A carmaker needs a traction battery pack for a compact hybrid car. It stores braking energy and feeds it back to the inverter. It lies under the rear seat, whose cushion rests on it, so space and weight are short and occupants sit directly above. Workshops must be able to make it safe by hand. A failed cell's gas must never reach the cabin air.

The car provides:
- Floor: two M8 bolts 340 mm apart, on pads 11 mm high. At the front, a cross member about 75 mm above the floor has two M8 threads 600 mm apart, on bosses 12 mm high, and two locating holes 519 mm apart.
- Blower, at one end: an outlet 112 to 180 mm wide and 47 mm long, hung on two M6 studs 211 mm apart.
- Inverter cable, at the other end: M6 lugs, 22 mm apart.
- Gas: a body tube that goes over a 20 mm spigot.
- Control: 12 V and a serial link.

Air temperature is -30 to 50 °C.

| Item | Target or limit |
|---|---|
| Volume | 200,000 a year |
| Envelope | 1,080 x 430 x 190 mm |
| Mass | 28 kg at most |
| Nominal energy | 0.75 kWh at least |
| Output | 20 kW for 10 s; 35 A continuous |
| Inverter input | 150 to 260 V |
| Inrush into the inverter | 15 A at most |
| Cooling | 60 m³/h of cabin air at 3 mbar; it warms by 10 K at most |
| Service disconnect | No tools; 60 N at most; withstands a 75 N push; leaves no string above 130 V |
| Touch safety, opened for service | 12 mm test finger reaches no live metal |
| Cost, cells included | EUR 700 at most |

## Design

**1. What the numbers ask of the cells**

Mass decides the chemistry. Everything except the cells comes to about 13 kg. Nickel cells at about 45 Wh/kg need 16.7 kg for 0.75 kWh, which makes 29.7 kg and breaks the limit. Lithium-ion power cells of 3.7 V, 4 Ah and 215 g fit: 56 in series give 207.2 V, 0.83 kWh and 12 kg. Fully charged at 4.2 V each they reach 235 V, inside the inverter's range.

I size the conductors for 40 A continuous and 120 A for ten seconds. With an estimated 85 milliohm in the string, 120 A leaves 207.2 - 10.2 = 197 V, or 23.6 kW.

**2. Two rows side by side**

A cell is 120 x 14 x 65 mm and needs a pitch of 17.4 mm with its cooling gaps.
- One row is 56 x 17.4 = 974 mm long, or 1,043 mm with its pads and end plates. The blower's outlet takes another 47 mm, which makes 1,090 mm and breaks the envelope before the tray has any walls.
- Two rows, one above the other: the lower row's lid lies 109.5 mm above the floor. Another cell with its lid adds 82.5 mm, which makes 192 mm before any air space or cover.
- Two rows of 28 side by side are 487 mm long, and fit.

The duct goes at the blower's end and an open electrical bay at the inverter's end. The monitor stands upright between rows and switchgear.

**3. Fresh air for every cell**

At 40 A the string loses 40² x 0.085 = 136 W. Air at 60 m³/h carries about 20 W/K, so it warms by 7 K. Liquid cooling would add a pump and a radiator for that, against the cost aim. Blowing air along the row would heat the last cell with the warmth of all the others. So air runs under both rows, rises between the cells and leaves at the cover's ends.

Each PP frame has a 1 mm web and ribs that hold 1.2 mm open on both faces of the cell. Foam on the tray's rails and a lip seal at each row's end stop air from bypassing the cells.

**4. Holding cells that swell and shrink**

Rigid end plates alone would let the force run away as cells swell and vanish in the cold. A urethane foam pad at each end, squeezed from 8 to 5.4 mm, bears with 0.25 MPa on 122 x 67 mm, which is 2 kN. I estimate 1.5 kN at -30 °C and 3.5 kN when swollen, still to be tested. Shims of 0.5 to 2.5 mm take up each row's tolerance. Two steel straps a row, 30 x 2.66 mm, hook round ribbed PA6-GF30 end plates. Steel sleeves in these plates carry the hold-down bolts' clamping, so the plastic doesn't creep under it.

**5. One casting as the frame**

The tray needs four air rails, a divider, floor lugs and 29 threads. A welded steel tray would need most of these as separate pieces. At 200,000 a year an A380 die casting with 3 mm walls forms them in one shot, and only the holes are machined. It asks for draft, cored pillars under the cover bolts, and slides for the side bosses.

Cover and bay are pressed from galvanised sheet of 0.91 and 1.21 mm, then spot-welded. A ribbed stiffener lies under the panel that carries the seat cushion.

**6. A closed way out for cell gas**

A closed tube lies over each row, with a port above every burst valve. A sponge ladder, squeezed from 3 to 2 mm, seals round each valve on the cell's own lid, so no joint between cells has to hold gas. Claws on the frames hold the tube down. Past the ports, which have 88 mm² each, the way out keeps about 120 mm²; a valve has 76 mm².

**7. Current path and switching**

Links between cells are aluminium, 20 x 1.21 mm, which is cheaper and lighter than copper. At their 2 mm gauge holes they carry 40 / 21.8 = 1.8 A/mm². The cables, 12 mm² of copper, carry 3.3 A/mm².

One relay in each pole isolates the pack. A third, with 20 ohm in line, closes before the plus relay, so inrush is at most 235 / 20 = 11.8 A. A 125 A sand-filled fuse, rated to break 10 kA at 450 V DC, covers a short of 235 / 0.085 = 2.8 kA.

Every cell voltage is sensed through a 0.5 A fuse at its bar, so a chafed sense wire can't burn. Three thermistors sit on cells and one in the intake.

**8. A disconnect that can't break load**

The service plug is wired between the two rows, so pulling it leaves two strings of 28 cells, 117.6 V each when full. Four contact jaws press with 15 N each; at a friction of 0.3 they hold with 18 N. A plain pull would do, but could part the contacts under current. So a lever must swing 90° first. It carries a jumper in the relay coils' supply, whose blades leave their contacts early in the swing. The lever then lifts the plug 6 mm, which takes the blade tips 1.5 mm above the jaws' contact line. They can still touch the jaws' flared mouths until the plug is pulled further, but by then the relays are open.

**9. Fingers and live metal**

Carriers with lids enclose the poles and links of both rows. Each row terminal has its own hatch and cap, so the others can stay covered while one is connected. Three caps have a cable slot of 9 mm. The fourth is closed, as the near row's straight lug leaves through the lid's side. There the cap's rim lies 14.5 mm above the end plate, so a finger would get in once the lug is off. A 4 mm tongue on the rim leaves 10.5 mm, or 11.2 mm aslant past the plate's rounded edge, and clears the lug's sleeve by 0.8 mm. A hood and further caps cover the switchgear.

**10. How the pieces are made**

- Die casting: tray and monitor case.
- Stamping: cover, bay, brackets, straps, links and copper bars. A last stage is to press blunt the cover's and bay's edges within a hand's reach of the service plug.
- Injection moulding: frames, end plates, carriers, lids, gas ducts, air duct, plug and socket. Latch windows are shaped so that core and cavity form them where possible.
- Cold heading: the two locating pins.
- Rubber moulding: the vent manifold. Spring coiling: the thermistors' three springs.
- Die cutting: pads, shims and flat seals. The end seals are an extruded profile.
- Bought: cells, relays, resistor, fuses, current sensor, thermistors, connectors, cable clips, hose, studs and screws.

**11. Order of assembly**

1. Weld a fused sense tab to each bar. Clip bars and thermistors into the carriers and wire them.
2. Stack frames and cells, gauge each row at 2 kN, choose shims, fit pads and end plates, and strap it.
3. Press on the gas duct, lay on the carrier, laser-weld the bars and close the lid.
4. Stick the seals into the tray and bolt both rows down.
5. Fit duct, arms and bay. Clip in the fuse cable and signal harness while their ways are open, then fit the vent line.
6. Fit monitor, junction block and socket, then the long cables.
7. Connect the rows last, one terminal at a time, then the sense plugs.
8. Fit shield, cover and brackets. Insert the service plug once the pack is in the car.

**12. Check against the brief**

| Target | Verdict |
|---|---|
| 200,000 a year | The processes suit it; the assembly line's pace is to be tested |
| Envelope | Met: 970 x 390 x 170 mm, within 1,080 x 430 x 190 mm |
| Mass | Met by estimate: 25 kg of the 28 kg allowed; to be weighed |
| Energy | Met: 0.83 kWh nominal, against 0.75 kWh |
| 20 kW, 35 A | 23.6 kW calculated at nominal voltage, conductors sized for 40 A; power when cold or nearly empty, and cell heating, to be tested. Near empty, 151 V x 120 A gives only 18.1 kW, so the monitor must keep enough charge back to hold 20,000 / 120 = 167 V under load, at the cost of usable energy |
| 150 to 260 V | Upper limit met: 235 V full. The monitor must stop discharge at 2.7 V a cell, 151.2 V, which leaves 1.2 V / 120 A = 10 milliohm for cables, fuse and relays. Their resistance is to be worked out, and the cut-off raised if it is more |
| Inrush | Met: 11.8 A, under 15 A, provided the plus relay waits until the inverter is charged |
| Air warms by 10 K at most | 7 K calculated; flow at 3 mbar and its spread over the cells to be tested |
| Disconnect | No tools, and 117.6 V at most once the plug is out, below 130 V: met. Hand force and the 75 N push: to be tested |
| Test finger | To be tested. With the near row's straight lug off, its cap leaves a gap of 11.2 mm at most, too little for the 12 mm finger |
| Gas kept from the cabin air | A closed line leads to the body's tube; its tightness is to be tested, also with a failed cell's hot gas. If its plastic or rubber softens, it needs a material that stands more heat |
| -30 to 50 °C | To be tested |
| Cost | Not costed; air cooling, aluminium links and the one-piece tray serve it |
| Seat cushion and occupants | Not shown: I need the seat load from the carmaker. Then the cover's stress and sag are to be worked out, and its stiffener deepened if need be |
| The car's fixings and connections | Met as drawn: floor lugs 340 mm apart, feet's holes 600, locating pins 519, blower studs 211, M6 output studs 22; a 20 mm gas spigot; 12 V and CAN |

Trade-offs I accept:
- The hood's wire notch is 13 mm wide and relies on the connector standing before it. The near lid's side opening for the straight lug is 13.8 mm wide, as the carrier floats along the row, and relies on the tongue of its cap. Those are where the test finger goes first. The connector stays on its peg and leaves about 9 mm of the notch's 21 mm height open, too little for the finger. The lid's opening must stay open at the top, as the lug is laid in from above; so the tongue hangs from the cap, which costs this terminal's cap a mould of its own.
- Gauging and shimming every row costs a station on the line.
- The straps' hooked ends bend under the preload and need a load test with swollen cells. This one stays open: if the end plate bears at the bolts, 3.5 kN puts 1,750 x 15.3 / 35.4 = 756 MPa on each bend, and the steel yields at 355 MPa. Either the plate must be shown to bear close to the bend, or the straps must be thicker.
- The monitor's bolts need an angle head inside the bay.
- The inverter's cables can leave only aslant, toward the near side.
- The cover's large sheets and the bay's floor and end wall keep die-trimmed edges, so fitters wear gloves. Mechanics at the service plug may not, so the dies must press blunt every edge within a hand's reach of it, which costs a press stage and isn't in the model yet.

design.py (build123d, millimetres) builds the pieces and their assembly, and ends with product, the parts list, where each made piece names the folder of its shop programs. Its other words: bodies: what moves as one, the first standing still; joins: how the copies of a body hold; joints: a tree, each at 0 in the pose drawn; after: joints that move first; holds_by: the pair that keeps a setting, or hand, or load; stops: copies that meet at the end of a range; followers: pushed along until they touch; order: each copy with the way it comes from, and how far; show: about six seconds of the product at work; stands: false if it is held, hung or bolted down; mounted: what a wall, door or bench holds; comes_out: pulls right out; pushed: stays until it is moved on; part_of: the larger machine; in_place: wound, tied or threaded where it sits; limbs: a latch, tab or flap that bends as part of its piece; yearly: how many are made in a year; spec: the ratings, loads, sizes and flows of such a product; turn: leaves its place by turning; tools: tool points with their payload; harnesses: wires and cables with their ends, holds and runs, cut to length. Part 1 of 6:

FILE: design.py
"""Air-cooled lithium-ion traction battery pack of a hybrid car: 56 cells, 207.2 V, 4 Ah."""

import math
from itertools import pairwise

from build123d import *


SIDES = (-1, 1)
DRAFT, FINE_DRAFT, CORE_DRAFT, CAST_DRAFT, RIB_DRAFT, CAST_ROOT = 1, 0.5, 1.2, 2, 2.6, 1
SHUT_OFF, GATE_RELIEF = 3, 0.6  # the lean of an edge at which steel shuts on steel; room for what is left of a gate
M3_CLEAR, M4_CLEAR, M5_CLEAR, M6_CLEAR, TAPPING_PILOT = 3.2, 4.5, 5.5, 6.6, 2.4
THREAD_PITCH = {3: 0.5, 4: 0.7, 5: 0.8, 6: 1}
COVER_T, BAY_T, STRAP_T, ARM_T, BRACKET_T, FOOT_T = 0.91, 1.21, 2.66, 2.66, 1.9, 2.28  # sheet gauges
CURL, RIB_CORNER, PAD_FLANK = 300, 2, 68  # crimp barrels, embossed ribs, pressed pads
EASE = 0.42  # share of a pressed ramp over which it rounds off
WALL, THIN_WALL, ROOT, THIN_ROOT = 2, 1.5, 0.8, 0.5  # mouldings: walls and inside radii
BARB, PRESS, LIGHT_PRESS, KNURL, STRETCH, FOAM_T = 0.5, 0.08, 0.03, 0.15, 1, 3
CLIP_HOLE, STUD_HOLE = 5, 6
CATCH_W, LOOP_W = 8, 8.6  # snap catches and their windows
SPOT_D, SPOT_DEPTH = 6.5, 0.15  # the electrode's mark
BOLT_HEADS = {5: (7, 11.4, 5.6), 6: (8, 13.6, 6.8)}  # ISO 4162: across flats, flange, height
NUTS = {5: (8, 11.8, 5), 6: (10, 14.2, 6)}  # ISO 4161
CONICAL = {5: (5.3, 11, 1.2), 6: (6.4, 14, 1.5)}  # DIN 6796 washers, pressed flat: bore, outside, thickness
ORIGIN = [(0, 0)]
X, Y, Z = (1, 0, 0), (0, 1, 0), (0, 0, 1)
LEFT, NEAR, DOWN = (-1, 0, 0), (0, -1, 0), (0, 0, -1)
CUT = Mode.SUBTRACT

# Tray
TRAY_LEFT, TRAY_RIGHT, TRAY_HALF = -274, 296, 147
TRAY_BOTTOM, TRAY_TOP, TRAY_WALL = 6, 76, 3
TRAY_FLOOR = TRAY_BOTTOM + TRAY_WALL
BELLY_HALF, BELLY, BELLY_RAMP = 152, (-248, 250), 10  # between the brackets the walls stand further out
SHELF_LEFT, SHELF_HALF, SHELF_T, ARM_PAD_T = -296, 136, 3.5, 10  # it carries the near arm and the shield
BOLT_LINE = 146
NEAR_BOLTS = [(x, -BOLT_LINE) for x in (-203, -49, 70)]
FAR_BOLTS = [(x, BOLT_LINE) for x in (-203, -49, 70, 225)]
LOCATING_PIN = (136, -BOLT_LINE)
PIPS = [-200 + 147 * k for k in range(4)]
SEAT_Y = 155  # faces of the side bosses
LEFT_BRACKET_BOLTS = [(-270, 32), (-270, 52)]  # x, z
BAY_BOLTS = [(282, 23), (282, 49)]  # x, z
FAR_LUGS = [(s * 170, 166) for s in SIDES]  # M8 floor bolts
DUCT_FACE, INLET_HALF, SEAT_RECESS, SEAT_RECESS_DEPTH = TRAY_LEFT - 1, 47, (-18.5, 18.5, 10, 23, 3), 2.5
TRAY_CORNER, TRAY_CHINE, BOSS_D, SMALL_BOSS_D, PAD_T, PIN_PAD = 7, 3, 13, 9, 5, (20, 6.5)
PIP_TOP, PIP_D, PIP_Y, PIP_DRAFT = 11, 12, 147.5, 10
SKID = [(-264, -212, 144, 153, 3, PIP_TOP), (-263, -242, 146, 151, 2, 0)]  # x from, x to, y from, y to, corner, z
RAIL_W, DIVIDER_TOP, WALL_RIB, FLOOR_RIB = 4.4, 36, (4.6, 22, 1.9), (3.6, 4)
PILLAR_CORE, PILLAR_Y, PILLAR_WALL, PILLAR_TOP = (12, 12, 5), 142.7, 2.3, 58  # a hollow pillar under each cover bolt
PILLARS = [(*LOCATING_PIN, TRAY_TOP), *((*bolt, PILLAR_TOP) for bolt in NEAR_BOLTS + FAR_BOLTS)]
FAR_LUG_TOP, FAR_LUG_HALF, GUSSET_X, GUSSET_TOP = 16, 21, 14, 42
TRAY_CUP, CUP_D = ((TRAY_LEFT + TRAY_RIGHT) / 2, 35), 28

# Cover
COVER_HALF, COVER_FOOT, COVER_LEAN, COVER_EDGE = 300, 136.5, 3, BELLY_HALF + 3
LEDGE_Z, BEAD_Z, STEP_Z, CROWN_Z = 124, 131, 166, 169
DECK_Z = LEDGE_Z + COVER_T
DECK_RAMP, DECK_FROM, LOW_RAMP, LOW_PANEL = 238, 262, (-236, -223), 3
PANEL_NEAR, PANEL_FAR, PANEL_MIDDLE = (-110, 141), (-14, 162.5), -64  # y, z
GROOVES, GROOVE_FLOOR, GROOVE_TOP, GROOVE_DEPTH = [-247 + 70 * k for k in range(7)], 6, 23, 8.5
# Along the near edge: x, height of the fold, height of the seat lip (80 where it is trimmed off)
NEAR_FOLD = [(-COVER_HALF, 131, 80), (LOW_RAMP[0], 131, 80), (LOW_RAMP[1], 135, 80), (-212, 135, 80), (-197, 135, 114), (-187, 129, 114), (-185, 129, 114),
             (-176, 127, 116), (-166, 127, 116), (-157, 131, 114), (-147, 131, 114), (-138, 134, 116), (-127, 134, 116), (-116, 129, 114),
             (-108, 129, 114), (-96, 135, 114), (-45, 135, 80), (-13, 135, 80), (-3, 132, 80), (24, 132, 80), (34, 135, 80), (122, 135, 80), (145, 129, 114),
             (155, 129, 114), (169, 132, 114), (178, 128, 116), (188, 128, 116), (197, 132, 114), (206, 132, 114), (215, 135, 116),
             (225, 135, 116), (234, 132, 115), (DECK_RAMP, 132, 115), (DECK_FROM, DECK_Z + 1, 115), (COVER_HALF, DECK_Z + 1, 115)]
# What is trimmed off the near edge, x and z: it leaves weld tabs, two seat lips, and cut-outs over the skirt's beads
NEAR_TRIM_Y, LIP_RELIEF = -127, [(-204, 109, 5), (-204, 122, 4), (-191, 122, 4), (-191, 100)]
NEAR_TRIM = [(-301, 60), (-301, 108), (-284, 108, 4), (-281, 113, 3), (-232, 113, 3), (-229, 109, 3), *LIP_RELIEF,
             (-109, 100), (-109, 145), (-35, 145), (-35, 89, 5), (54, 89, 5), (54, 145), (85, 145), (85, 89, 4), (102, 89, 4),
             (118, 124, 4), (118, 145), (149, 145), (149, 100), (254, 100), (254, 145), (301, 145), (301, 60)]
SEAT_LIPS = [[(-192, -143), (-184, -148.5, 10), (-116, -148.5, 10), (-108, -143)],
             [(148, -143), (156, -148.5, 10), (232, -148.5, 10), (240, -146, 10), (255, -146)]]  # their edges in plan
POCKETS, POCKET_DEPTH = [(-176, -166), (178, 188)], 4
TAB_BEAD, TAB_BEAD_OUT, WINDOW_CORNER = (-3, 24), 2.5, 4  # the middle tab stands off between its two welds
SKIRT_BEADS, BEAD_RAMP = [(-220, -200), (-84, -52), (62, 78), (127, 138)], 13
SKIRT_SEATS, SEAT_RAMP, FLANGE_RISE = [(-218, -194), (-72, -40), (60, 80), (126, 146)], 10, 3  # the flange bears on the tray only at its bolts and pin
SKIRT_EDGE, SKIRT_LIP, SKIRT_WAIST, LEDGE_BACK = -160, 5, 100, -73
SKIRT_HOLES, BOLT_HOLE, ACCESS_HOLE = [LOCATING_PIN, (9, -143.5)], 7, 14
SPOT_WELDS = [(-290, 113), (-222, 115), (-27, 99), (46, 99), (93, 97)]  # x, z
PANEL_WELDS = [(-208, -114), (-139, -114), (149, -114), (215, -114), (-141, -33), (5, -52), (-247, -22)]
STIFFENER_X, STIFFENER_SIZE, STIFFENER_RIBS = 4, (442, 86), [(s * 104, y, 190, 5, 3) for s in SIDES for y in (22, 1)]
COVER_HOLES, COVER_STUD = [(275, -65), (264, 103)], (274, -33)
SHIELD_RIM, SHIELD_PIPS = -288, [(-294, -105), (-294, -19)]
SHIELD_NOTCH, SHIELD_NOTCH_X, SHIELD_RIB = (97, 150, 146, 180, 3), -308, (-95, -40, 133, 2.5)  # the rib: y from, y to, z, height
LABELS = {"Type label": (-267, -75, 42, 90), "Warning label": (180, -41, 110, 50)}  # x, y, width, length

# Brackets and stud arms
FOOT_TOP, FOOT_RIM, FOOT_HOLE, FOOT_BACK, FOOT_FRONT, BRACKET_LIP = 90, 5, 14, -141, -216, -177
PIN_D, PIN_LENGTH, PIN_HEAD, PIN_POINT = 10, 30, (14, 1.6), (5.4, 7)  # head and point: diameter, length
PIN_HOLE = PIN_D + 0.2
CUSHION_D, CUSHION_NECK, CUSHION_DROP = 25, 15, 14
ARM_TIP, ARM_ROOT, NEAR_ARM_Y, NEAR_ARM_Z, NEAR_ARM_W = -402, TRAY_LEFT, -77.5, 100, 57
FAR_ARM_Y, FAR_ARM_Z, FAR_ARM_LIP, FAR_ARM_END = 126, 75, 10, SHELF_LEFT - 2
NEAR_ARM_BOLTS = [(-283, -95), (-283, -58)]
FAR_ARM_STUD, NEAR_ARM_STUD = (-385, 140), (-380, -71)
STAKES, STAKE_D, STAKE_HEAD = [(-355, -92), (-391, -99), (-391, -85)], 3, (6, 1.4)  # they hold the harness guide
# A bracket: its seat from x to x and at y, its lower edge, and its bolts. Both flanks flare out.
LEFT_BRACKET = {"seat": (-315, -256, -SEAT_Y), "bottom": 18, "bolts": LEFT_BRACKET_BOLTS, "pads": [(-295.5, 55, 22, 44, 10, 2)]}
RIGHT_BRACKET = {"seat": (258, 309, -SEAT_Y - BAY_T), "bottom": 14, "bolts": BAY_BOLTS, "pads": []}
FLANK_W, FLANK_LAND, FLANK_FLARE = 13, 2, 4
BRACKET_TAB = (-289.5, LEFT_BRACKET["bottom"], 7, 8, 2)  # under the left bracket: x, z, width, height, corner
LEFT_FOOT = {"rim": [(-336, -172, 12), (-333.5, -179, 8), (-335, -186, 12), (-334, -210, 14), (-303, -210, 12), (-292, -200, 8),
                     (-258, -200, 12), (-243, -184, 10)],
             "beads": [(-298, -175, 38, 15, 7, 1.8), (-256.5, -173, 15, 24, 7, 1.8)], "pin": (-273, -187), "hole": (-315, -195),
             "back": [(-340, -157), (-315, -155, 6), (-308, -163, 6), (-296, -158, 8), (-251, -158, 7), (-238, -163)]}
RIGHT_FOOT = {"rim": [(239, -166, 8), (232, -178, 12), (232, -202, 13), (256, -202, 5), (263, -210, 8), (279, -210, 8), (286, -206, 6), (292, -208, 8),
                      (304, -208, 9), (311, -188, 6), (327, -188, 7)],
              "beads": [(268, -181, 15, 24, 7, 1.8), (297, -174, 15, 24, 7, 1.8)], "pin": (246, -188), "hole": (285, -193.5),
              "back": [(228, -159), (262, -159, 7), (268, -165, 5), (288, -165, 5), (294, -160, 7), (330, -160)]}

# Duct, shield, harness guide and vent
DUCT_MOUTH, DUCT_PEAK, DUCT_HALF, MOUTH_HALF = (-409, 51), (-365, 71), 121, 56
DUCT_BOTTOM, DUCT_TOP, GASKET_T = 6, 27, 2
DUCT_FLANGE, GASKET_HALF, GASKET_BOTTOM, GASKET_TOP = 136, 123.5, 3, 30
DUCT_SEAT = (-DUCT_FLANGE - 1, DUCT_FLANGE + 1, GASKET_BOTTOM - 2, GASKET_TOP + 1, 3)
DUCT_END = DUCT_FACE - GASKET_T
DUCT_CLIPS, LUG_CLIPS = [(s * 129, 16) for s in SIDES], [(s * 108, 55) for s in SIDES]  # y, z: in the flange, and in two lugs on the lid
DUCT_STOP, DUCT_LUG, DUCT_GUSSET = (10.5, 18, 2), (22, 3, 63), 30  # the flange's hard stops; the lugs' width, root and top
DUCT_GATE, SPRUE_D = (-335, 0), 4.5
DUCT_CLIP_HOLE, DUCT_CLIP_ROOM, DUCT_CLIP_BARB, DUCT_CLIP_GRIP = 7, 8.5, 0.7, 9.35  # the grip: flange, stop and seat
INTAKE_SENSOR = (-319.5, 20)
GUIDE_FRONT, GUIDE_BACK, GUIDE_TOP, GUIDE_RIM, GUIDE_KNEE, GUIDE_ANGLE = -112, -77, NEAR_ARM_Z + WALL, 82, (-401, -96), 32
GUIDE_FACE = [(-409, GUIDE_TOP), (-409, 81), (-392, 63), (-341, 63), (-343, GUIDE_TOP)]  # x, z; its right edge leans
GUIDE_ARM, GUIDE_SECTION = 72, [(-16, -12), (-15.7, 0, 3), (-1, 0, 4), (15.7, -10, 3), (16, -17)]  # length; across and height
GUIDE_SLOTS = [(24, 60, 5.5, 9), (12, 19, 5.5, 9), (52, 58, -10, -6), (65, 80, -5, -1.5)]  # for cable ties
GUIDE_RIBS = [(14, 62, -3.2, -2), (20, 70, -12.6, -11.4)]  # along the arm
CAR_PLUG = (-372, GUIDE_FRONT, 72)
MANIFOLD_X, MANIFOLD_END, SPOUT_D, SPOUT_BORE = -307, -88, 16, 13  # the line is wider than a cell's burst valve
OUTLET_Y, OUTLET_Z, OUTLET_D, OUTLET_TIP, OUTLET_NOSE = -143, 14, 23, -399, (20, 27)
OUTLET_HEEL, NIPPLE_TOP, OUTLET_EAR_T = -283, OUTLET_D / 2 + 14, 5
OUTLET_SCREWS = [(-130, 40), (-130, 54)]  # y, z
DUCT_ROOF = [DUCT_PEAK, (-337, DUCT_TOP, 14), (DUCT_END, DUCT_TOP)]
DUCT_BED = [(DUCT_END, DUCT_BOTTOM), (-360, DUCT_BOTTOM, 24), DUCT_MOUTH]
HOSE_D, HOSE_GRIP, UNION_COLLAR, BAND_W, BAND_T = SPOUT_D + 4, 10, 2, 6, 0.7

# Stacks
CELL_T, CELL_W, CELL_H, CELL_Z = 14, 120, 65, 27
POLE_Y, POLE_W, POLE_L, POLE_H = 47, 10, 16, 3
CELLS, CELL_VOLTS, WEB, AIR_GAP = 28, 3.7, 1, 1.2
SPACER = WEB + 2 * AIR_GAP
PITCH = CELL_T + SPACER
STACK_HALF, STACK_X, ROWS = 252, 11, (-69, 69)  # to the backs of the end plates
FRAME_HALF, FRAME_FOOT, RAIL_Y, SEAL_T = 62, 3, 52, 2
STACK_SEAT = CELL_Z - FRAME_FOOT
PRESSURE_FACE, PRESSURE_PAD_T, SHIM_T = (1 - FRAME_HALF, FRAME_HALF - 1, -WALL, CELL_H, 2), 8, 1.5
CELL_PLAY, CRADLE_LEAD = 0.3, (2, 20)  # a side in its cradle; the lead-in's length and angle
GAS_HALF, GAS_NECK, GAS_PORT_L, GAS_PORT_W = 9.5, 8.5, 8, 12  # the gas duct below and above its shoulders; its port over each burst valve
GAS_FOOT, GAS_SHOULDER, GAS_ROOF, SPOUT_Z, GAS_HEAD = SEAL_T + WALL, 10, 14.2, 12.5, 21.2  # above the cells
GAS_END, GAS_HEAD_SPAN = STACK_HALF - 0.7, (-STACK_HALF - 16, -STACK_HALF - 2)
FLOOR_GATE_X, FLOOR_GATE_W = CELLS * PITCH / 4, 5  # the floor is gated into two of its rungs
GAS_STOP = SEAL_T - 0.5 - GAS_SHOULDER  # a ledge at each claw's root: the duct is pressed this far to latch, and can't crush its seal
DUCT_CLAW = [(-0.8, -GAS_SHOULDER), (-0.8, GAS_STOP), (0.1, GAS_STOP), (0.1, 0), (-0.8, 0), (-0.8, 0.6), (0.7, 3.5), (1.6, 3.5),
             (1.6, -GAS_SHOULDER)]  # from the shoulder's edge
END_T, END_BACK, END_RIB, SPOUT_L = 18, 3, 2.5, 30
END_BELLY, END_BELLY_HALF, STRAP_TIP = 26, 18, 38  # between the straps' tips the ribs are deeper
END_GAP, END_SEAL_H, APRON, APRON_HALF = 11, 10, 5, RAIL_Y + 2
END_LEVELS, END_COLUMNS = [-2, 9, 20, 32, 44, 55, 66.5], [-60.5, -33, -11, 11, 33, 60.5]  # ribs
HOLD_X, HOLD_Y, HOLD_GRIP, LIMITER_D = 11, 22, 59, 9
HOLD_BORE, HOLD_SLEEVE_D = 7.6, 10  # tube 10 x 1.2, EN 10305: a row stretched by its preload still takes its four bolts
STRAP_Z, STRAP_W, STRAP_BEND, STRAP_BOLT_Y = 32, 30, 4, 48
INSERT_D, INSERT_L = 8, 12.7  # the hole for a standard M6 heat-set insert, and its length
LINK_T, LINK_W, LINK_RISE = 1.21, 20, 2.5
TAB_T, TAB_W, TAB_REACH, TAB_BORE, END_TAB_X = 0.3, 4, 15, 0.8, 243
TAP_FUSE_D, TAP_FUSE_L = 2.8, 9
POLE_TOP = CELL_H + POLE_H
CARRIER_H, CARRIER_HALF, TUNNEL_END = 16, STACK_HALF - 4, STACK_HALF - 2
FLOAT = 2.7  # play along the row, for the carrier's growth with heat, its shrinkage and the cells' pitch
TERMINAL_T, TERMINAL_X, TERMINAL_SPAN = 1.9, STACK_HALF + 2, (-25, 13)
NECK, NECK_W, KEY_FROM, KEY_L = (-2, 6), 16, 8.5, 7  # the terminal plate drops between two hooked keys at its neck, and slides under them
CELL_XS = [PITCH * (k - (CELLS - 1) / 2) for k in range(CELLS)]
LINKS = [((a + b) / 2, POLE_Y * SIDES[k % 2]) for k, (a, b) in enumerate(pairwise(CELL_XS))]
END_FRAME_X, END_FRAME_BACK = CELLS * PITCH / 2, WALL - WEB / 2
MIDDLE_CELL = CELL_XS[CELLS // 2 - 1]
BAR_CLAW_X, BAR_CLAW_W, BAR_CLAW_Z = 10.5, 3, POLE_H + 1.5
BAR_CLAW = [(0.1, -BAR_CLAW_Z), (0.05, 0), (-BARB, 0), (-BARB, 0.5), (0.4, 2.2), (1, 2.2), (1.15, -BAR_CLAW_Z)]  # from the bar's edge, at the barb's level
BUTTON_Y, BUTTON_WAIST, TONGUE_W = 4, 2.2, 1
BUTTON = [(1, 0), (1.7, 0), (3.4, BUTTON_WAIST), (3.35, 4.75), (2.9, 5.2), (2, 5.2), (1.9, 2.8), (1, THIN_WALL)]  # radius, z
THERMISTORS, SENSOR_SEAT = [(x, -25) for x in (CELL_XS[0], MIDDLE_CELL, CELL_XS[-1])], 4
PROBE, PROBE_H, PROBE_WINGS, PROBE_PLAY = (5.2, 5.6), 4.8, (9, 2), 0.2  # a cell's thermistor: its face, its height, length and thickness of its wings
SPRING_WIRE, SPRING_D, SPRING_COILS, SPRING_FREE, SPRING_FITTED = 0.4, 5, 4, 9.5, 6
HOLD_DOWNS = [(STACK_X + e * (STACK_HALF + HOLD_X), y + s * HOLD_Y) for y in ROWS for e in SIDES for s in SIDES]
RAILS = [y + s * RAIL_Y for y in ROWS for s in SIDES]
GAS_Z = CELL_Z + CELL_H + SPOUT_Z
SPOUT_TIP = STACK_X - STACK_HALF - SPOUT_L
LID_CATCHES, LID_CATCH_Z, LID_EDGE = [-210 + 140 * k for k in range(4)], CARRIER_H - 5.5, FRAME_HALF + 0.2 + THIN_WALL
TUNNEL_HALF, FRAME_GAP, CLINCH_HEAD = GAS_HALF + 2, 0.2, (12, 1.3)
LID_RIBS = (-58, 0, 28)
SHROUD, LUG_SLOT = (CARRIER_HALF + 0.5, STACK_HALF + END_T + 3.5, POLE_Y - 16, LID_EDGE), 9  # round each end terminal; the end plate is its floor
TERMINAL_CAP, TERMINAL_CAP_AT = (30, 27, 6), 4.5  # width, length, height; its middle, from the stud along the lug
CAP_TONGUE = (18, 4)  # width and drop: the straight lug's sleeve passes under it, a finger doesn't
LUG_TURNS = [(180, 90), (180, 0)]  # the way each lug points, at the left and the right end of each row
CARRIER_SPRUE_D, BLISTER_D = 5.5, 9
LOOM_NOTCH = 11  # narrower than a finger
LID_TOP = CELL_H + CARRIER_H + THIN_WALL

# Bay
BAY_LEFT, BAY_FLOOR, NEAR_WALL_TOP, EAR_Z, LOW_EAR_Z = 272, 10, 96, 132, 92
CORNER, CORNER_ANGLE, CORNER_TOP = (423, -152), 40, 90
END_WALL_LOW, END_WALL_HIGH, END_WALL_LEAN, END_WALL_FAR = 456, 467, (30, 76), 160
FLOOR_LEFT, FLOOR_HALF, FLOOR_FLANGE, FAR_FLANGE = 314, 150, (-110, 146, 24), (84, 120, 14)  # flanges: from, to, reach
NEAR_WALL_STUD, LOW_EAR_STUD, EAR_STUDS = (413, -132), (472, -126), [(490, 68), (489, 158)]
NEAR_WALL = [(BAY_LEFT, -SEAT_Y - BAY_T), (311, -SEAT_Y - BAY_T), (321, -158), (343, -158), (352, -SEAT_Y), (368, -SEAT_Y), (377, -152), (378, -152),
             (386, -SEAT_Y), (406, -SEAT_Y), (414, CORNER[1]), (CORNER[0] - 3, CORNER[1])]  # its beads in plan
NEAR_WALL_HOLE, FLOOR_TABS = (396, 70), [(360, 32), (395.5, 24)]  # x, z
HOLE_SEAT = (19, 28, 4.5, 1.2)  # sunk round that hole: width, height, corner, depth
CLIP_SLOTS, EAR_SLOT, SLOT_SIZE = [(-50, 68), (40, 38), (100, 104)], (488, 123), (13, 8, 3.9)  # for the car's harness clips
LOW_EAR = [(440, -118), (479.5, -118, 6.5), (479.5, -134.5, 6.5), (456, -129, 10), (440, -129)]  # on the slanted corner
HIGH_EAR = [(460, 34), (472, 34, 3), (484, 52, 10), (501, 58, 11), (501, 86, 11), (477, 82, 5), (477, 112, 6), (499, 112, 8), (499, 134, 8),
            (481, 136, 4), (481, 146, 4), (499, 148, 8), (499, 170, 9), (460, 170)]
FLOOR_RIBS = [(x, 0, 6, 190, 3) for x in (345, 408)]
CABLE_CLAMP = (303, -123, 102)
CONDUIT_R, CONDUIT_ANGLE, TAPE_ANGLE, TAG_ANGLE, TAG_BAND, TAG_SIZE = 66, 66, 14, 22.5, 2, (9, 46)
TWIN_CONDUIT, SINGLE_CONDUIT = (14.2, 16), (8.5, 11.5)  # bore, outside
NEAR_CONDUIT, FAR_CONDUIT = ((325, -121, 108.5), (388, -101, 122)), ((306, 120, 146), (376, 135, 152))

# Monitor
MONITOR_RIM, MONITOR_BOTTOM = 309.2, 55
MONITOR_X = MONITOR_RIM - BRACKET_T
MONITOR_PLAN = [(-104, MONITOR_BOTTOM, 9), (134, MONITOR_BOTTOM, 9), (134, 139, 9), (-6, 139, 20), (-48, 127, 20), (-104, 127, 9)]  # y, z
MONITOR_DEEP, MONITOR_SHALLOW, MONITOR_EDGE = 339, 334, 7
MONITOR_FACE = [(MONITOR_SHALLOW, 140), (MONITOR_SHALLOW, -8, 12), (MONITOR_DEEP, -18, 12), (MONITOR_DEEP, -110)]  # x, y
BOARD_X, BOARD_T, BOARD_MIDDLE, BOARD_SIZE = 318, 1.6, (6, 91), (194, 62)
BOARD_HOLES = [(-91, -25), (0, -25), (91, -25), (-91, 5), (0, 25), (91, 5)]
BOARD_POSTS = [(BOARD_MIDDLE[0] + y, BOARD_MIDDLE[1] + z) for y, z in BOARD_HOLES]
MONITOR_FLUTES = [(-99.5, 73, -1, 0), (-99.5, 108, -1, 0), (129.5, 73, 1, 0), (129.5, 108, 1, 0), (12, 134.5, 0, 1), (-82, 129, 0, 1)]  # y, z, way out
FLUTE_W, FLUTE_FLOOR = 8, 322
MONITOR_SCREWS = [flute[:2] for flute in MONITOR_FLUTES[:-1]]
MONITOR_BOLTS = [(-124, 38), (98, 38)]  # y, z
MONITOR_LEGS = [(-104, 66, 6), (-135, 48, 6), (-135, 28, 6), (-90, 28, 10), (-62, MONITOR_BOTTOM, 10),
                (68, MONITOR_BOTTOM, 8), (84, 28, 6), (112, 28, 6), (134, MONITOR_BOTTOM, 9)]
SENSE_PLUGS, SENSE_HEADER = [(-50, 111), (62, 111)], (64.2, 16, 11)
PLUG_GRIP, PLUG_DEPTH, KEY_RIB, SENSE_KEYS, SIGNAL_KEY = 8, 9, (2, 0.8), (-20, 20), 8  # a plug outside and inside its header; its key, and where that stands
SENSE_PINS = [(4.2 * (k // 2 - 7), 2.75 - 5.5 * (k % 2)) for k in range(30)]  # Mini-Fit pattern: y, z from the plug's middle; pin 1 takes its row's minus
STAY_Y, STAY_PEGS, STAY_BOTTOM, STAY_BACK = 119, (107, 127), 100, 6.5  # the far cable's clamp stands on the monitor's plate, this far before the conduit
SIGNAL_PLUG, SIGNAL_HEADER = (72, 69), (31, 11, 14.4)
SIGNAL_PINS = [(2.5 * (k // 2 - 5.5), 1.25 - 2.5 * (k % 2)) for k in range(24)]  # Nano-Fit pattern
SENSE_KIND, SIGNAL_KIND = "Mini-Fit 2x15", "Nano-Fit 2x12"
SIGNALS = ["GND", "NTC3", "GND", "NTC2", "GND", "NTC1", "GND", "NTC0", "READY", "HALL", "GND", "+5V",  # the signal connector's nets, from pin 1
           "CANL", "CANH", "PRE", "COILS", "MINUS", "COILS", "PLUS", "COILS", "COILS", "+12V", "GND", "VBAT"]

# Junction block, about its own origin on the bay floor
JUNCTION = (390, -40, BAY_FLOOR)
JUNCTION_EARS = [(-34, -92), (-8, -92), (-8, 96), (42, 96)]
BASE_Z, BASE_T, EAR_T, COLLAR = 9, 2.5, 4, 3
RELAYS, RELAY_SIZE, RELAY_POLE, RELAY_SCREW = [(-22, -38), (-22, 14)], (36, 48, 55), 13, 16
BLADE_TAB, BLADE_TAB_L = (0.8, 4.8), 6.5  # flat tabs 4.8, DIN 46244
COIL_TABS, COIL_LEDGE = [(RELAY_SIZE[0] / 2 + 4, s * 4) for s in SIDES], 3
BAR_Z, LOW_BAR_Z, BAR_W, BAR_T = 66, 48, 13, 1.9
IN_PLUS, IN_MINUS, OUT_PLUS, OUT_MINUS = (24, -66, BAR_Z), (24, -46, LOW_BAR_Z), (34, 12, BAR_Z), (34, 34, BAR_Z)
RELAY_POLES = [(x, y + s * RELAY_POLE) for x, y in RELAYS for s in SIDES]
FUSE_AT, FUSE_PITCH, FUSE_T, FUSE_TOWER = (-3, 68, BAR_Z), 57, 1.5, (16, 22)  # bolt-down cartridge fuse, M6 at 57
FUSE_BODY, FUSE_BLADES = (20, 40), (70, 16)  # diameter and length; length and width
FUSE_STUDS = [(FUSE_AT[0] + s * FUSE_PITCH / 2, *FUSE_AT[1:]) for s in SIDES]
SENSOR_AT = (IN_MINUS[0], -27, LOW_BAR_Z - 9)
PRECHARGE_SCREW, RESISTOR_SCREW, HOOD_SCREWS = (14, -13), (40, -5), [(-25, -75), (-10, 55)]
HOOD_HIGH, HOOD_LOW = 88, 73
HOOD_STEPS = [(-46, 3, -68, 49, HOOD_HIGH), (-10, 49, -80, 48.5, HOOD_LOW), (-46, 3, 33, 49, HOOD_HIGH + 7)]  # x from, x to, y from, y to, top
HOOD_MARK, HOOD_MARK_D = (-22, -47), 8
HOOD_NOTCH = (5, 13, 21)  # for the signal wires: x, width, height
BASE_PLAN = (-47, 54, -82, 86)
INPUT_CAP, OUTPUT_CAP = (19, -56, 29, 42, 9), (34, 23, 23, 44, 8)  # x, y, width, length, height
CAP_TAB, CAP_TAB_H = (7, -25, 2, 8, 0.6), 5.5  # the output cap's finger tab
CAP_EDGE, CAP_LATCH_W, CAP_LATCH_TIP, HOOD_EDGE = 2.3, 6, -4.5, 3
PORT_SLANT, PORT_SPAN, PORT_W, PORT_TOP = -35, (8, 24), 10, 3.5  # from each output stud, aslant, so that the cables can turn short of the end wall
LUG_T, LUG_REACH, LUG_OFFSET, LUG_RISE, LUG_AXIS = 1.5, 25, 11, 16, 3.6
SLEEVE_D, SLEEVE_L, INPUT_CABLES = 8.4, 16, [(x - LUG_OFFSET - INPUT_CAP[0], y - INPUT_CAP[1]) for x, y, _ in (IN_PLUS, IN_MINUS)]
RING_T, RING_REACH, RING_AXIS, RING_TURN = 0.8, 12, 1.8, 30
POSTS = [(IN_PLUS, 5), (IN_MINUS, 5), (OUT_PLUS, 6), (OUT_MINUS, 6), *((post, 6) for post in FUSE_STUDS)]  # place, thread
TOWER_W, TOWER_CORNER = 17.5, 6
TOWERS = [(*IN_PLUS, TOWER_W, TOWER_W, TOWER_CORNER),  # x, y, bar's level, width, length, corner
          *((a[0], (a[1] + b[1]) / 2, b[2], TOWER_W, TOWER_W + b[1] - a[1], TOWER_CORNER) for a, b in ((IN_PLUS, IN_MINUS), (OUT_PLUS, OUT_MINUS))),
          *((*post, *(side + 1 for side in FUSE_TOWER), 4.5) for post in FUSE_STUDS)]
TOWER_GAPS = [(IN_MINUS[0], IN_MINUS[1] - 12, LOW_BAR_Z, 14, 14, 3.5), (*OUTPUT_CAP[:2], BAR_Z, 14, 10, 3.5)]  # cored between two studs
STUD_ROOT, STUD_LENGTH = 9, {5: 12, 6: 13}
FUSE_CATCH_Z = BAR_Z - 10
FUSE_FLOOR, FUSE_FLOOR_Z = (-6.2, 8.8), BAR_Z - COLLAR - STUD_ROOT  # it closes the cover from below: from y to y, and its top
FUSE_PORT, SNOUT_REACH, SNOUT_RIB = 10, 20.5, 2.6  # the cover's snouts lap the lugs' sleeves, and a rib on each tower bars their slots
FUSE_COVER = (FUSE_PITCH + FUSE_TOWER[0] + 2 * THIN_WALL, FUSE_TOWER[1] + 2 * THIN_WALL, -14, 27)  # length, width, bottom, top
FUSE_WINDOW = (-LOOP_W / 2, LOOP_W / 2, FUSE_CATCH_Z - BAR_Z, FUSE_CATCH_Z - BAR_Z + 2.2)
FUSE_GRIP, GRIP_RIBS = (-18, 32, -18.5), [(18, z, 17, 1.1) for z in (11, 15, 19)]  # x from, x to, y; x, z, length, width
TOP_RIBS, GRIP_RIB_H = [(x, 0, 1.1, 17) for x in (-16, -8, 0, 8, 30)], 0.8
RELAY_SCREWS = [(x, y + s * RELAY_SCREW) for x, y in RELAYS for s in SIDES]
PRECHARGE_RELAY = (15, 22, 18, [(-4, 9, 0), (4, 12, 90), (-4, 23, 0), (4, 23, 0)])  # width, length, height; the tabs of contact and coil: x, y, turn
RESISTOR = (10, 52, 14, [(0, 10, 0), (0, 52, 0)])
UNIT_STOPS = [(x + s * (unit[0] / 2 + 1), y + along) for s in SIDES  # they keep each from turning about its one screw
              for (x, y), unit, along in ((PRECHARGE_SCREW, PRECHARGE_RELAY, 10), (RESISTOR_SCREW, RESISTOR, -27))]
FLAT_BARS = {"Plus input bar": ([RELAY_POLES[0], (-5, RELAY_POLES[0][1]), (10, IN_PLUS[1]), IN_PLUS[:2]], M5_CLEAR),
             "Plus output bar": ([RELAY_POLES[1], (OUT_PLUS[0], RELAY_POLES[1][1]), OUT_PLUS[:2]], 6.4),
             "Minus output bar": ([RELAY_POLES[3], (5, RELAY_POLES[3][1]), (17, OUT_MINUS[1]), OUT_MINUS[:2]], 6.4)}
JUNCTION_STUDS = [(JUNCTION[0] + x, JUNCTION[1] + y) for x, y in JUNCTION_EARS]

# Service plug, about the lever's pivot
PIVOT = (393, 107, 122)
PLUG_HALF_X, PLUG_HALF_Y, PLUG_TOP, PLUG_BOTTOM, PLUG_NOSE = 12, 10.5, 6, -28, 5
WELL_HALF_X, WELL_HALF_Y, WELL_TOP, SOCKET_BOTTOM, NECK_HALF = 15, 13.5, -8, -66, 14
BLADE_X, BLADE_W, BLADE_T, BLADE_TIP, CLIP_T = 7, 16, 1.52, -42, 1.21
JAW_Z, JAW_BITE = -37.5, 0.5  # where a jaw bears, and how far the blade spreads it
TAIL_X, TAIL_Y, TAIL_TOP, TAIL_W = 2.6, 30, -46, 16
BARREL_MOUTH, BARREL_BORE = 4.8, 3.5  # the crimp's open U, for strands 4.5 across, and its bore once it has squeezed them by a fifth
BARREL_X = TAIL_X - BARREL_BORE / 2
SOCKET_CABLES, RELIEF_HOLE = [(s * BLADE_X + BARREL_X, TAIL_Y) for s in SIDES], 9.5
LINK_Z = PLUG_BOTTOM + 1.5
HOOK_R, HOOK_PIN, PIVOT_D, CHEEK_X, CHEEK_T, HOOK_T = 11, 4, 4, 15.3, 2.5, 3.7
CAM_LIFT = 6
CAM_OFFSET = CAM_LIFT + CAM_LIFT ** 2 / (2 * HOOK_R)
CAM_ARC = math.degrees(math.atan2(HOOK_R + CAM_LIFT, CAM_OFFSET))
PADDLE_Y, PADDLE_TIP, LEVER_SWING, PLUG_LIFT = -20, -32, 90, 45
PADDLE_HALF, PADDLE_FRONT, LEVER_TOP, PADDLE_RIB_X, PADDLE_RIB_H = 13, PADDLE_Y - 2.5, PLUG_TOP + 3.5, 10.5, 1.5
PADDLE_RIBS = [(0, 2.5, 2 * PADDLE_HALF, 1.4), (0, -13, 20, 1.4), (0, PADDLE_TIP + 1.7, 20, 1.4),  # x, z, width, height
               *((k * PADDLE_RIB_X, PADDLE_TIP / 2 + 1.5, 1.4, 1 - PADDLE_TIP) for k in (-1, 0, 1))]
BACK_RIB, SILL_H = 1.8, 5  # ribs stiffen the paddle and bear on the socket under a thumb; with two sills they box the jumper in
SILLS = (PADDLE_TIP + 1.9, -17)
PADDLE_SLOTS, FINGER_LIP = [(s * 7.8, PADDLE_TIP + 4.5, 3, 2, 0.6) for s in SIDES], 2.5
CHEEK_BACK, TIE_FROM, TIE_T, CAM_SLOT = 23, 18.5, 2.3, HOOK_PIN + 0.6
JUMPER_X, JUMPER_Y, JUMPER_Z = 4, (PADDLE_Y + PADDLE_FRONT) / 2, -23.5
JUMPER_W, JUMPER_T, JUMPER_TIP = 4, 0.61, PADDLE_Y + 4
LATCH_X, LATCH_T, LATCH_ROOT, LATCH_TOP, LATCH_BEND = -PADDLE_HALF, 2.4, SOCKET_BOTTOM + 5, -21, 5
LATCH_FRONT, LATCH_BACK, LATCH_HOLD = PADDLE_FRONT - 6, PADDLE_Y + 1, 1.3
INTERLOCK_Z = PADDLE_TIP - 9
SOCKET_BOLTS, SOCKET_SCREWS, SOCKET_EAR = [(0, -49), (33, -49)], [(s * 18, 10) for s in SIDES], 7.5
NOTCH_Z, SADDLE_ROOT, FOOT_SPAN = 89, 1, 18  # the notch in the far wall clears the radius under the socket's saddle
SADDLE_Z, LATCH_BARB, INTERLOCK_PEG = NOTCH_Z + SADDLE_ROOT - PIVOT[2], (LATCH_TOP - 9, LATCH_TOP - 2), 3
BOX_PLAN, GUARD_TOP = (-18, 21, 22, 41), 5  # the socket's cable box, and the guard that stands on it
FLANGE_Y = SEAT_Y + BAY_T - PIVOT[1]
SOCKET_NUTS = [(PIVOT[0] + x, PIVOT[2] + z) for x, z in SOCKET_BOLTS]

# Wiring: but for the orange cables over the bay
CABLE_D, BRAIDED_D, HARNESS_D, LOOM_D, LEAD_D = 6.9, 7.5, 6.7, 4.8, 2.3  # power cable, bare and in braid; signal harness; junction block's loom; a thermistor's lead
POWER_WIRE, PRECHARGE_WIRE, PACK_AMPS = "12 mm2 orange silicone 600 V", "1.25 mm2 orange silicone 600 V", 40
SUPPLY_WIRE, CONTROL_WIRE, FINE_WIRE = "0.5 mm2", "0.35 mm2", "0.13 mm2"
CLIP_L, LANE_H, TWIN_PITCH, CABLE_LANE = 7, 5.5, CABLE_D + 1, -44  # the power cables run along the near lid, the signal harness along the far one
CLIPS = {"Cable clip": (CABLE_D, LANE_H, THIN_WALL, SIDES), "Bridge clip": (CABLE_D, 18, THIN_WALL),  # bore, its height, the wall that the foot grips, lanes
         "Wall clip": (BRAIDED_D, LANE_H, TRAY_WALL + 0.2), "Floor clip": (BRAIDED_D, LANE_H, BAY_T),
         "Harness clip": (HARNESS_D, LANE_H, THIN_WALL), "Tray clip": (HARNESS_D, LANE_H, SHELF_T), "Loom clip": (LOOM_D, 31, BASE_T)}
# Pegs of clips and connectors: x, y, the way the wires run. Those in the lids stand between the carrier's walls.
CABLE_PEGS = [(-220, -17, -55), *((-165 + 120 * k, CABLE_LANE, 0) for k in range(4))]
HARNESS_PEGS, BRIDGE_PEG = [(x, CABLE_LANE, 180) for x in (237, 130, 20, -95, -235)], (-236, -17, -85)
PROBE_PEGS, BLOCK_PEG = [(223.5, 17, 90), (204, THERMISTORS[1][1], 180)], (HOOD_NOTCH[0], 54, 90)
FLOOR_PEGS = [(326, 76, 45), (328, 44, -125), (384, 82, -30)]  # the fuse's cable; the signal harness to the rows, and to the junction block
SHELF_PEG, ARM_PEG, LOOM_PEG = (-288, 18, 200), (-318, NEAR_ARM_Y, -90), (1, -12, 90)
WALL_PEGS, WALL_PEG_Z = [(40, 15), (6, 0)], 48  # on the tray's right wall, for the fuse's cable and the signal harness: y, lean
INLINE_SPAN, INLINE_H = (-4, 20), 7  # a connector on a peg: from its back to its mouth; the height of its middle
SOCKETS = {"Micro-Fit 2x5": (15.9, 6.9, 6), "Micro-Fit 2x2": (6.9, 6.9, 6), "Micro-Fit 2x1": (6.9, 3.9, 6),  # the room of each plug: width, height, depth
           "JST XA 3": (9.8, 6.4, 5), "JST XA 2": (7.3, 6.4, 5), "JST PA 2": (6, 5.3, 4.5)}
BLOCK_PLUG, PROBE_PLUGS, HALL_PLUG, INTERLOCK_PLUG, INTAKE_PLUG = "Micro-Fit 2x5", ("Micro-Fit 2x2", "Micro-Fit 2x1"), "JST XA 3", "JST XA 2", "JST PA 2"
HALL_MOUTH, INTAKE_MOUTH = Plane((-13, 0, 7), Y, LEFT), Plane((0, 0, SENSOR_SEAT + 8), Y, Z)  # each on its unit
INTERLOCK_BACK, INTERLOCK_T = 0.15 - WELL_HALF_Y, 10
INTERLOCK_MOUTH = Plane((5, INTERLOCK_BACK - INTERLOCK_T, -0.5), X, NEAR)
COLLAR_RISE, KNEE, CABLE_DROP = 6, 10, (272, 290)  # where a power cable turns: above the input cap; above a lug or bush; at these x, down to the clamp
LOOM_Y, LOOM_Z, TAP_LEAD = 17, 7, 33  # a sense loom lies in the carrier's two channels, and each wire joins it this far past its tab
TAP_SLACK = (3, 9)  # over the straight way, for the carrier's float; more where the fuse points back
TIE_BRIDGE, LOOM_TIES = (4, 3, 2.5), [x + TAP_LEAD for x, _ in LINKS[1::8]]  # span, headroom and width; x
LEAD_FORK, LEAD_FORKS = (4, 1.2, 6.5), [(x, THERMISTORS[0][1]) for x, _ in LINKS[6::6]]  # they pinch a thermistor's lead: length, thickness and top of a prong
LEAD_Z, LEAD_EXIT, LEAD_SLOT = PROBE_H - PROBE_WINGS[1] / 2, (PROBE_PEGS[0][0], THERMISTORS[0][1]), 4.5  # where the leads lie, and rise through the lid

# Machined holes of the castings: mouth, way in, size, depth
TRAY_TAPS = [*(((*p, TRAY_TOP), DOWN, 6, 13) for p in NEAR_BOLTS + FAR_BOLTS + NEAR_ARM_BOLTS),
             *(((*p, STACK_SEAT), DOWN, 6, 13.6) for p in HOLD_DOWNS), *(((MONITOR_X, *p), LEFT, 6, 18) for p in MONITOR_BOLTS),
             *(((x, s * SEAT_Y, z), (0, -s, 0), 6, depth) for s in SIDES for bolts, depth in ((LEFT_BRACKET_BOLTS, 11.8), (BAY_BOLTS, 14.5)) for x, z in bolts),
             *(((OUTLET_HEEL, *p), X, 4, 8.5) for p in OUTLET_SCREWS)]
TRAY_HOLES = [*(((DUCT_FACE, *p), X, DUCT_CLIP_HOLE, 6.5) for p in DUCT_CLIPS), *(((DUCT_END, *p), X, DUCT_CLIP_HOLE, 7.5) for p in LUG_CLIPS),
              ((*CABLE_CLAMP[:2], TRAY_TOP), DOWN, CLIP_HOLE, PAD_T + 1), *(((*p, FAR_LUG_TOP), DOWN, 9, PAD_T + 1) for p in FAR_LUGS),
              ((*SHELF_PEG[:2], TRAY_TOP), DOWN, CLIP_HOLE, SHELF_T + 1), *(((TRAY_RIGHT, y, WALL_PEG_Z), LEFT, CLIP_HOLE, TRAY_WALL + 2) for y, _ in WALL_PEGS)]
MONITOR_TAPS = [*(((MONITOR_RIM, *p), X, 4, 8) for p in MONITOR_SCREWS), *(((BOARD_X + BOARD_T, *p), X, 3, 7) for p in BOARD_POSTS)]

def spans(points):
    """The straights and arcs of a closed outline of corners (u, v) or (u, v, radius): control points and weights."""
    corners = []
    for before, here, after in zip([points[-1], *points], points, [*points[1:], points[0]]):
        p = Vector(here[:2])
        a, b = (Vector(before[:2]) - p).normalized(), (Vector(after[:2]) - p).normalized()
        half = math.radians(a.get_angle(b)) / 2
        back = here[2] / math.tan(half) if len(here) > 2 else 0
        corners.append(([p + a * back, p, p + b * back], [1, math.sin(half), 1], back))
    out = []
    for (arc, weights, back), (following, _, _) in pairwise([*corners, corners[0]]):
        out += [(arc, weights)] * bool(back) + [([arc[2], following[0]], [1, 1])]
    return out


def curve(controls, plane=Plane.XY):
    p = [plane.from_local_coords(c) for c in controls]
    return Edge.make_line(*p) if len(p) == 2 else Edge.make_tangent_arc(p[0], p[1] - p[0], p[2])


def clockwise(points):
    return sum(a[0] * b[1] - a[1] * b[0] for a, b in pairwise([*points, points[0]])) < 0


def outline(points, plane=Plane.XY):
    """A sketch through corners (u, v) or (u, v, radius), facing as its plane does."""
    return Face(Wire([curve(controls, plane) for controls, _ in spans(points[::-1] if clockwise(points) else points)]))


def box(u0, u1, v0, v1, radius=0):
    return [(u, v, radius) if radius else (u, v) for u, v in ((u0, v0), (u1, v0), (u1, v1), (u0, v1))]


def about(u, v, width, length, radius=0):
    return box(u - width / 2, u + width / 2, v - length / 2, v + length / 2, radius)


def beside(path, distance):
    """The path moved to its right, its bends concentric."""
    ways = [(Vector(b[:2]) - Vector(a[:2])).normalized() for a, b in pairwise(path)]
    out = []
    for point, a, b in zip(path, [ways[0], *ways], [*ways, ways[-1]]):
        p = Vector(point[:2]) + Vector(a.Y + b.Y, -a.X - b.X) * (distance / (1 + a.dot(b)))
        out.append((p.X, p.Y, *(r + distance * math.copysign(1, a.cross(b).Z) for r in point[2:])))
    return out


def inset(points, distance):
    """A closed outline moved inward."""
    return beside([points[-1], *points, points[0]], distance if clockwise(points) else -distance)[1:-1]


def strip(path, thickness):
    """The section of a sheet that lies to the right of the path."""
    return [*path, *beside(path, thickness)[::-1]]


def at_x(x):
    return Plane.YZ.offset(x)


def at_y(y):
    return Plane.XZ.offset(-y)


def at_z(z):
    return Plane.XY.offset(z)


def skin(rows, depth=0):
    """A pressed face through rows (x, path in y and z), depth to the right of the paths. Unlike neighbours run into each other in an S-curve.
    From each row to the next: the control net and weights of every straight and arc."""
    bays = []
    for (x0, first), (x1, second) in pairwise((x, spans(beside(path, depth))[:-1]) for x, path in rows):
        ease, nets = EASE * (x1 - x0), []
        for (a, wa), (b, wb) in zip(first, second):
            ways = [((a[k + 1] - a[k]).normalized() + (b[k + 1] - b[k]).normalized()).normalized() for k in (0, -2)]
            slopes = [math.atan2(way.cross(b[k] - a[k]).Z, x1 - x0 - ease) for way, k in zip(ways, (0, -1))]
            lags = [4 / 3 * depth * math.tan(slope / 2) for slope in slopes]  # they keep the sheet's thickness on the slope
            lags[1:1] = [sum(lags) / 2] * (len(a) - 2)
            stations = ((x0, 0, a), (x0 + ease, 1, a), (x1 - ease, 1, b), (x1, 0, b))
            nets.append(([[Vector(x + inner * lag, p.X, p.Y) for p, lag in zip(row, lags)] for x, inner, row in stations], [wa, wa, wb, wb]))
        bays.append(nets)
    return bays


def between(zones):
    """The solid between pairs of pressed faces that lie side by side."""
    patches, ends = [], {0: [], -1: []}
    for top, under in zones:
        rings = [[*upper, *lower] for upper, lower in zip(top, under)]
        for k in ends:
            if top is zones[k][0]:
                for ring, upper, lower in zip(rings, top, under):
                    ring.append(([[a[k], b[k]] for a, b in zip(upper[k][0], lower[k][0])], [[1, 1]] * 4))
        for k in ends:
            ends[k] += [curve(net[k]) for net, _ in rings[k]]
        patches += [patch for ring in rings for patch in ring]
    faces = [Face(Wire.combine(edges, 1e-5)[0]) for edges in ends.values()]
    for net, weights in patches:
        run = Vector(net[-1][0].X - net[0][0].X, 0, 0)
        straight = all((q - p - run).length < 1e-6 for p, q in zip(net[0], net[-1]))
        faces.append(Face.extrude(curve(net[0]), run) if straight else Face.make_bezier_surface(net, weights))
    return Solid(Shell(faces)).fix()


def pressing(thickness, *zones):
    return between([(skin(rows), skin(rows, thickness)) for rows in zones])


def bent(path, thickness, plane, width, corner, ends=(0, -1)):
    """A strip to the right of a path, half its width to each side of the plane, with round corners at its ends."""
    tips = [plane.from_local_coords((*path[k], s * width / 2)) for k in ends for s in SIDES]
    with BuildPart() as piece:
        extrude(outline(strip(path, thickness), plane), width / 2, both=True)
        fillet([e for e in piece.edges() if abs(e.length - thickness) < 1e-3 and any(e.distance_to(tip) < 1e-3 for tip in tips)], corner)
    return piece.part


def curled(plane, bore, thickness, width, angle=CURL):
    """A crimp barrel about the plane's z. The strip arrives along the plane's x, under the barrel."""
    with BuildPart() as barrel:
        revolve(outline(box(-bore / 2 - thickness, -bore / 2, -width / 2, width / 2), Plane.YZ), Axis.Z, angle)
    return plane.location * barrel.part


def emboss(plane, ribs, thickness):
    """Ribs (u, v, length, width, height) with flanks at 45 degrees, raised from a sheet that lies on the plane: their metal, and the hollow behind it."""
    return [[Solid.extrude_taper(outline(about(u, v, length + 2 * h, width + 2 * h, RIB_CORNER + h), plane.offset(level)), plane.z_dir * h, 45)
             for u, v, length, width, h in ribs] for level in (thickness, 0)]


def pad(plane, sizes, thickness):
    """A shallow pad (u, v, width, length, corner, height), pressed out of a sheet that lies on the plane: its metal, and the hollow behind it."""
    *plan, height = sizes
    forms = []
    for depth in (0, thickness):
        with BuildPart() as form:
            extrude(outline(inset(about(*plan), depth / 5), plane.offset(thickness - depth)), height, taper=PAD_FLANK)
            fillet(form.faces().sort_by(Axis(plane.origin, plane.z_dir))[-1].edges(), 2 * thickness - depth)
        forms.append(form.part)
    return forms


def circles(plane, places, diameter):
    with BuildSketch(plane) as sketch:
        with Locations(*[p[:2] for p in places]):
            Circle(diameter / 2)
    return sketch.sketch


def turned(profile):
    """A solid about Z from a half section of (radius, z)."""
    return Solid.revolve(outline(profile, Plane.XZ), 360, Axis.Z)


def pocket(plan, plane, depth, taper, root):
    """The room of a drafted pocket, with a radius round its floor."""
    with BuildPart() as room:
        extrude(outline(plan, plane), depth, taper=taper)
        fillet(room.faces().sort_by(Axis(plane.origin, plane.z_dir * depth))[-1].edges(), root)
    return room.part


def inside_corners(part):
    """Its sharp hollow edges."""
    first, corners = {}, []
    for face in part.faces():
        for edge in face.edges():
            normal = face.normal_at(edge @ 0.5)
            if first.setdefault(edge, normal).cross(normal).dot(edge % 0.5) > 0.2:
                corners.append(edge)
    return corners


def corner_at(part, point):
    return min(inside_corners(part), key=lambda edge: edge.distance_to(point))


def facing(point, way):
    return Plane(point, z_dir=way).location


def barbed_peg(root, way, grip, hole=CLIP_HOLE, nose=2.5, catch=0.35):
    """An arrow-head peg for a wall of this grip; its slit lets the barbs give."""
    shank, barb = hole / 2 - 0.03, hole / 2 + catch
    with BuildPart() as peg:
        add(turned([(0, 0), (shank, 0), (shank, grip), (barb, grip), (barb, grip + 0.3), (shank - 0.4, grip + nose), (0, grip + nose)]))
        extrude(outline(about(0, 0, 0.4 * hole, 2 * hole)), grip + nose, mode=CUT)
    return facing(root, way) * peg.part


def plug_room(plug, mouth):
    """The well that takes a plug, behind its mouth."""
    width, height, depth = SOCKETS[plug]
    return Solid.extrude(outline(about(0, 0, width + 0.2, height + 0.2), mouth), mouth.z_dir * -depth)


def tap_drill(size, depth):
    """Diameter and depth of the hole for a thread."""
    return size - THREAD_PITCH[size], depth + 1.6 * THREAD_PITCH[size]


def tapped_hole(mouth, way, size, depth):
    bore, drilled = tap_drill(size, depth)
    return facing(mouth, way) * turned([(0, 0), (size / 2, 0), (size / 2, depth), (bore / 2, depth), (bore / 2, drilled), (0, drilled + 0.3 * bore)])


# ---- Case

def tray_plan(wall=0):
    start, end = BELLY
    side = [(TRAY_LEFT, TRAY_HALF, TRAY_CORNER), (start - BELLY_RAMP, TRAY_HALF, 5), (start, BELLY_HALF, 8), (end, BELLY_HALF, 8),
            (end + BELLY_RAMP, TRAY_HALF, 5), (TRAY_RIGHT, TRAY_HALF, TRAY_CORNER)]
    return inset([*((x, -y, r) for x, y, r in side), *side[::-1]], wall)


def tray_well():
    bolted, *corners = tray_plan(TRAY_WALL)
    with BuildPart() as well:
        extrude(outline([(*bolted[:2], 10), *corners], at_z(TRAY_TOP)), TRAY_FLOOR - TRAY_TOP, taper=CORE_DRAFT)
    return well.part


def air_inlets():
    with BuildPart() as inlets:
        for y in ROWS:
            window = box(y - INLET_HALF, y + INLET_HALF, TRAY_FLOOR + CAST_ROOT, STACK_SEAT - SEAL_T, 3)
            extrude(outline(window, at_x(DUCT_FACE)), 7, taper=3)
    return inlets.part
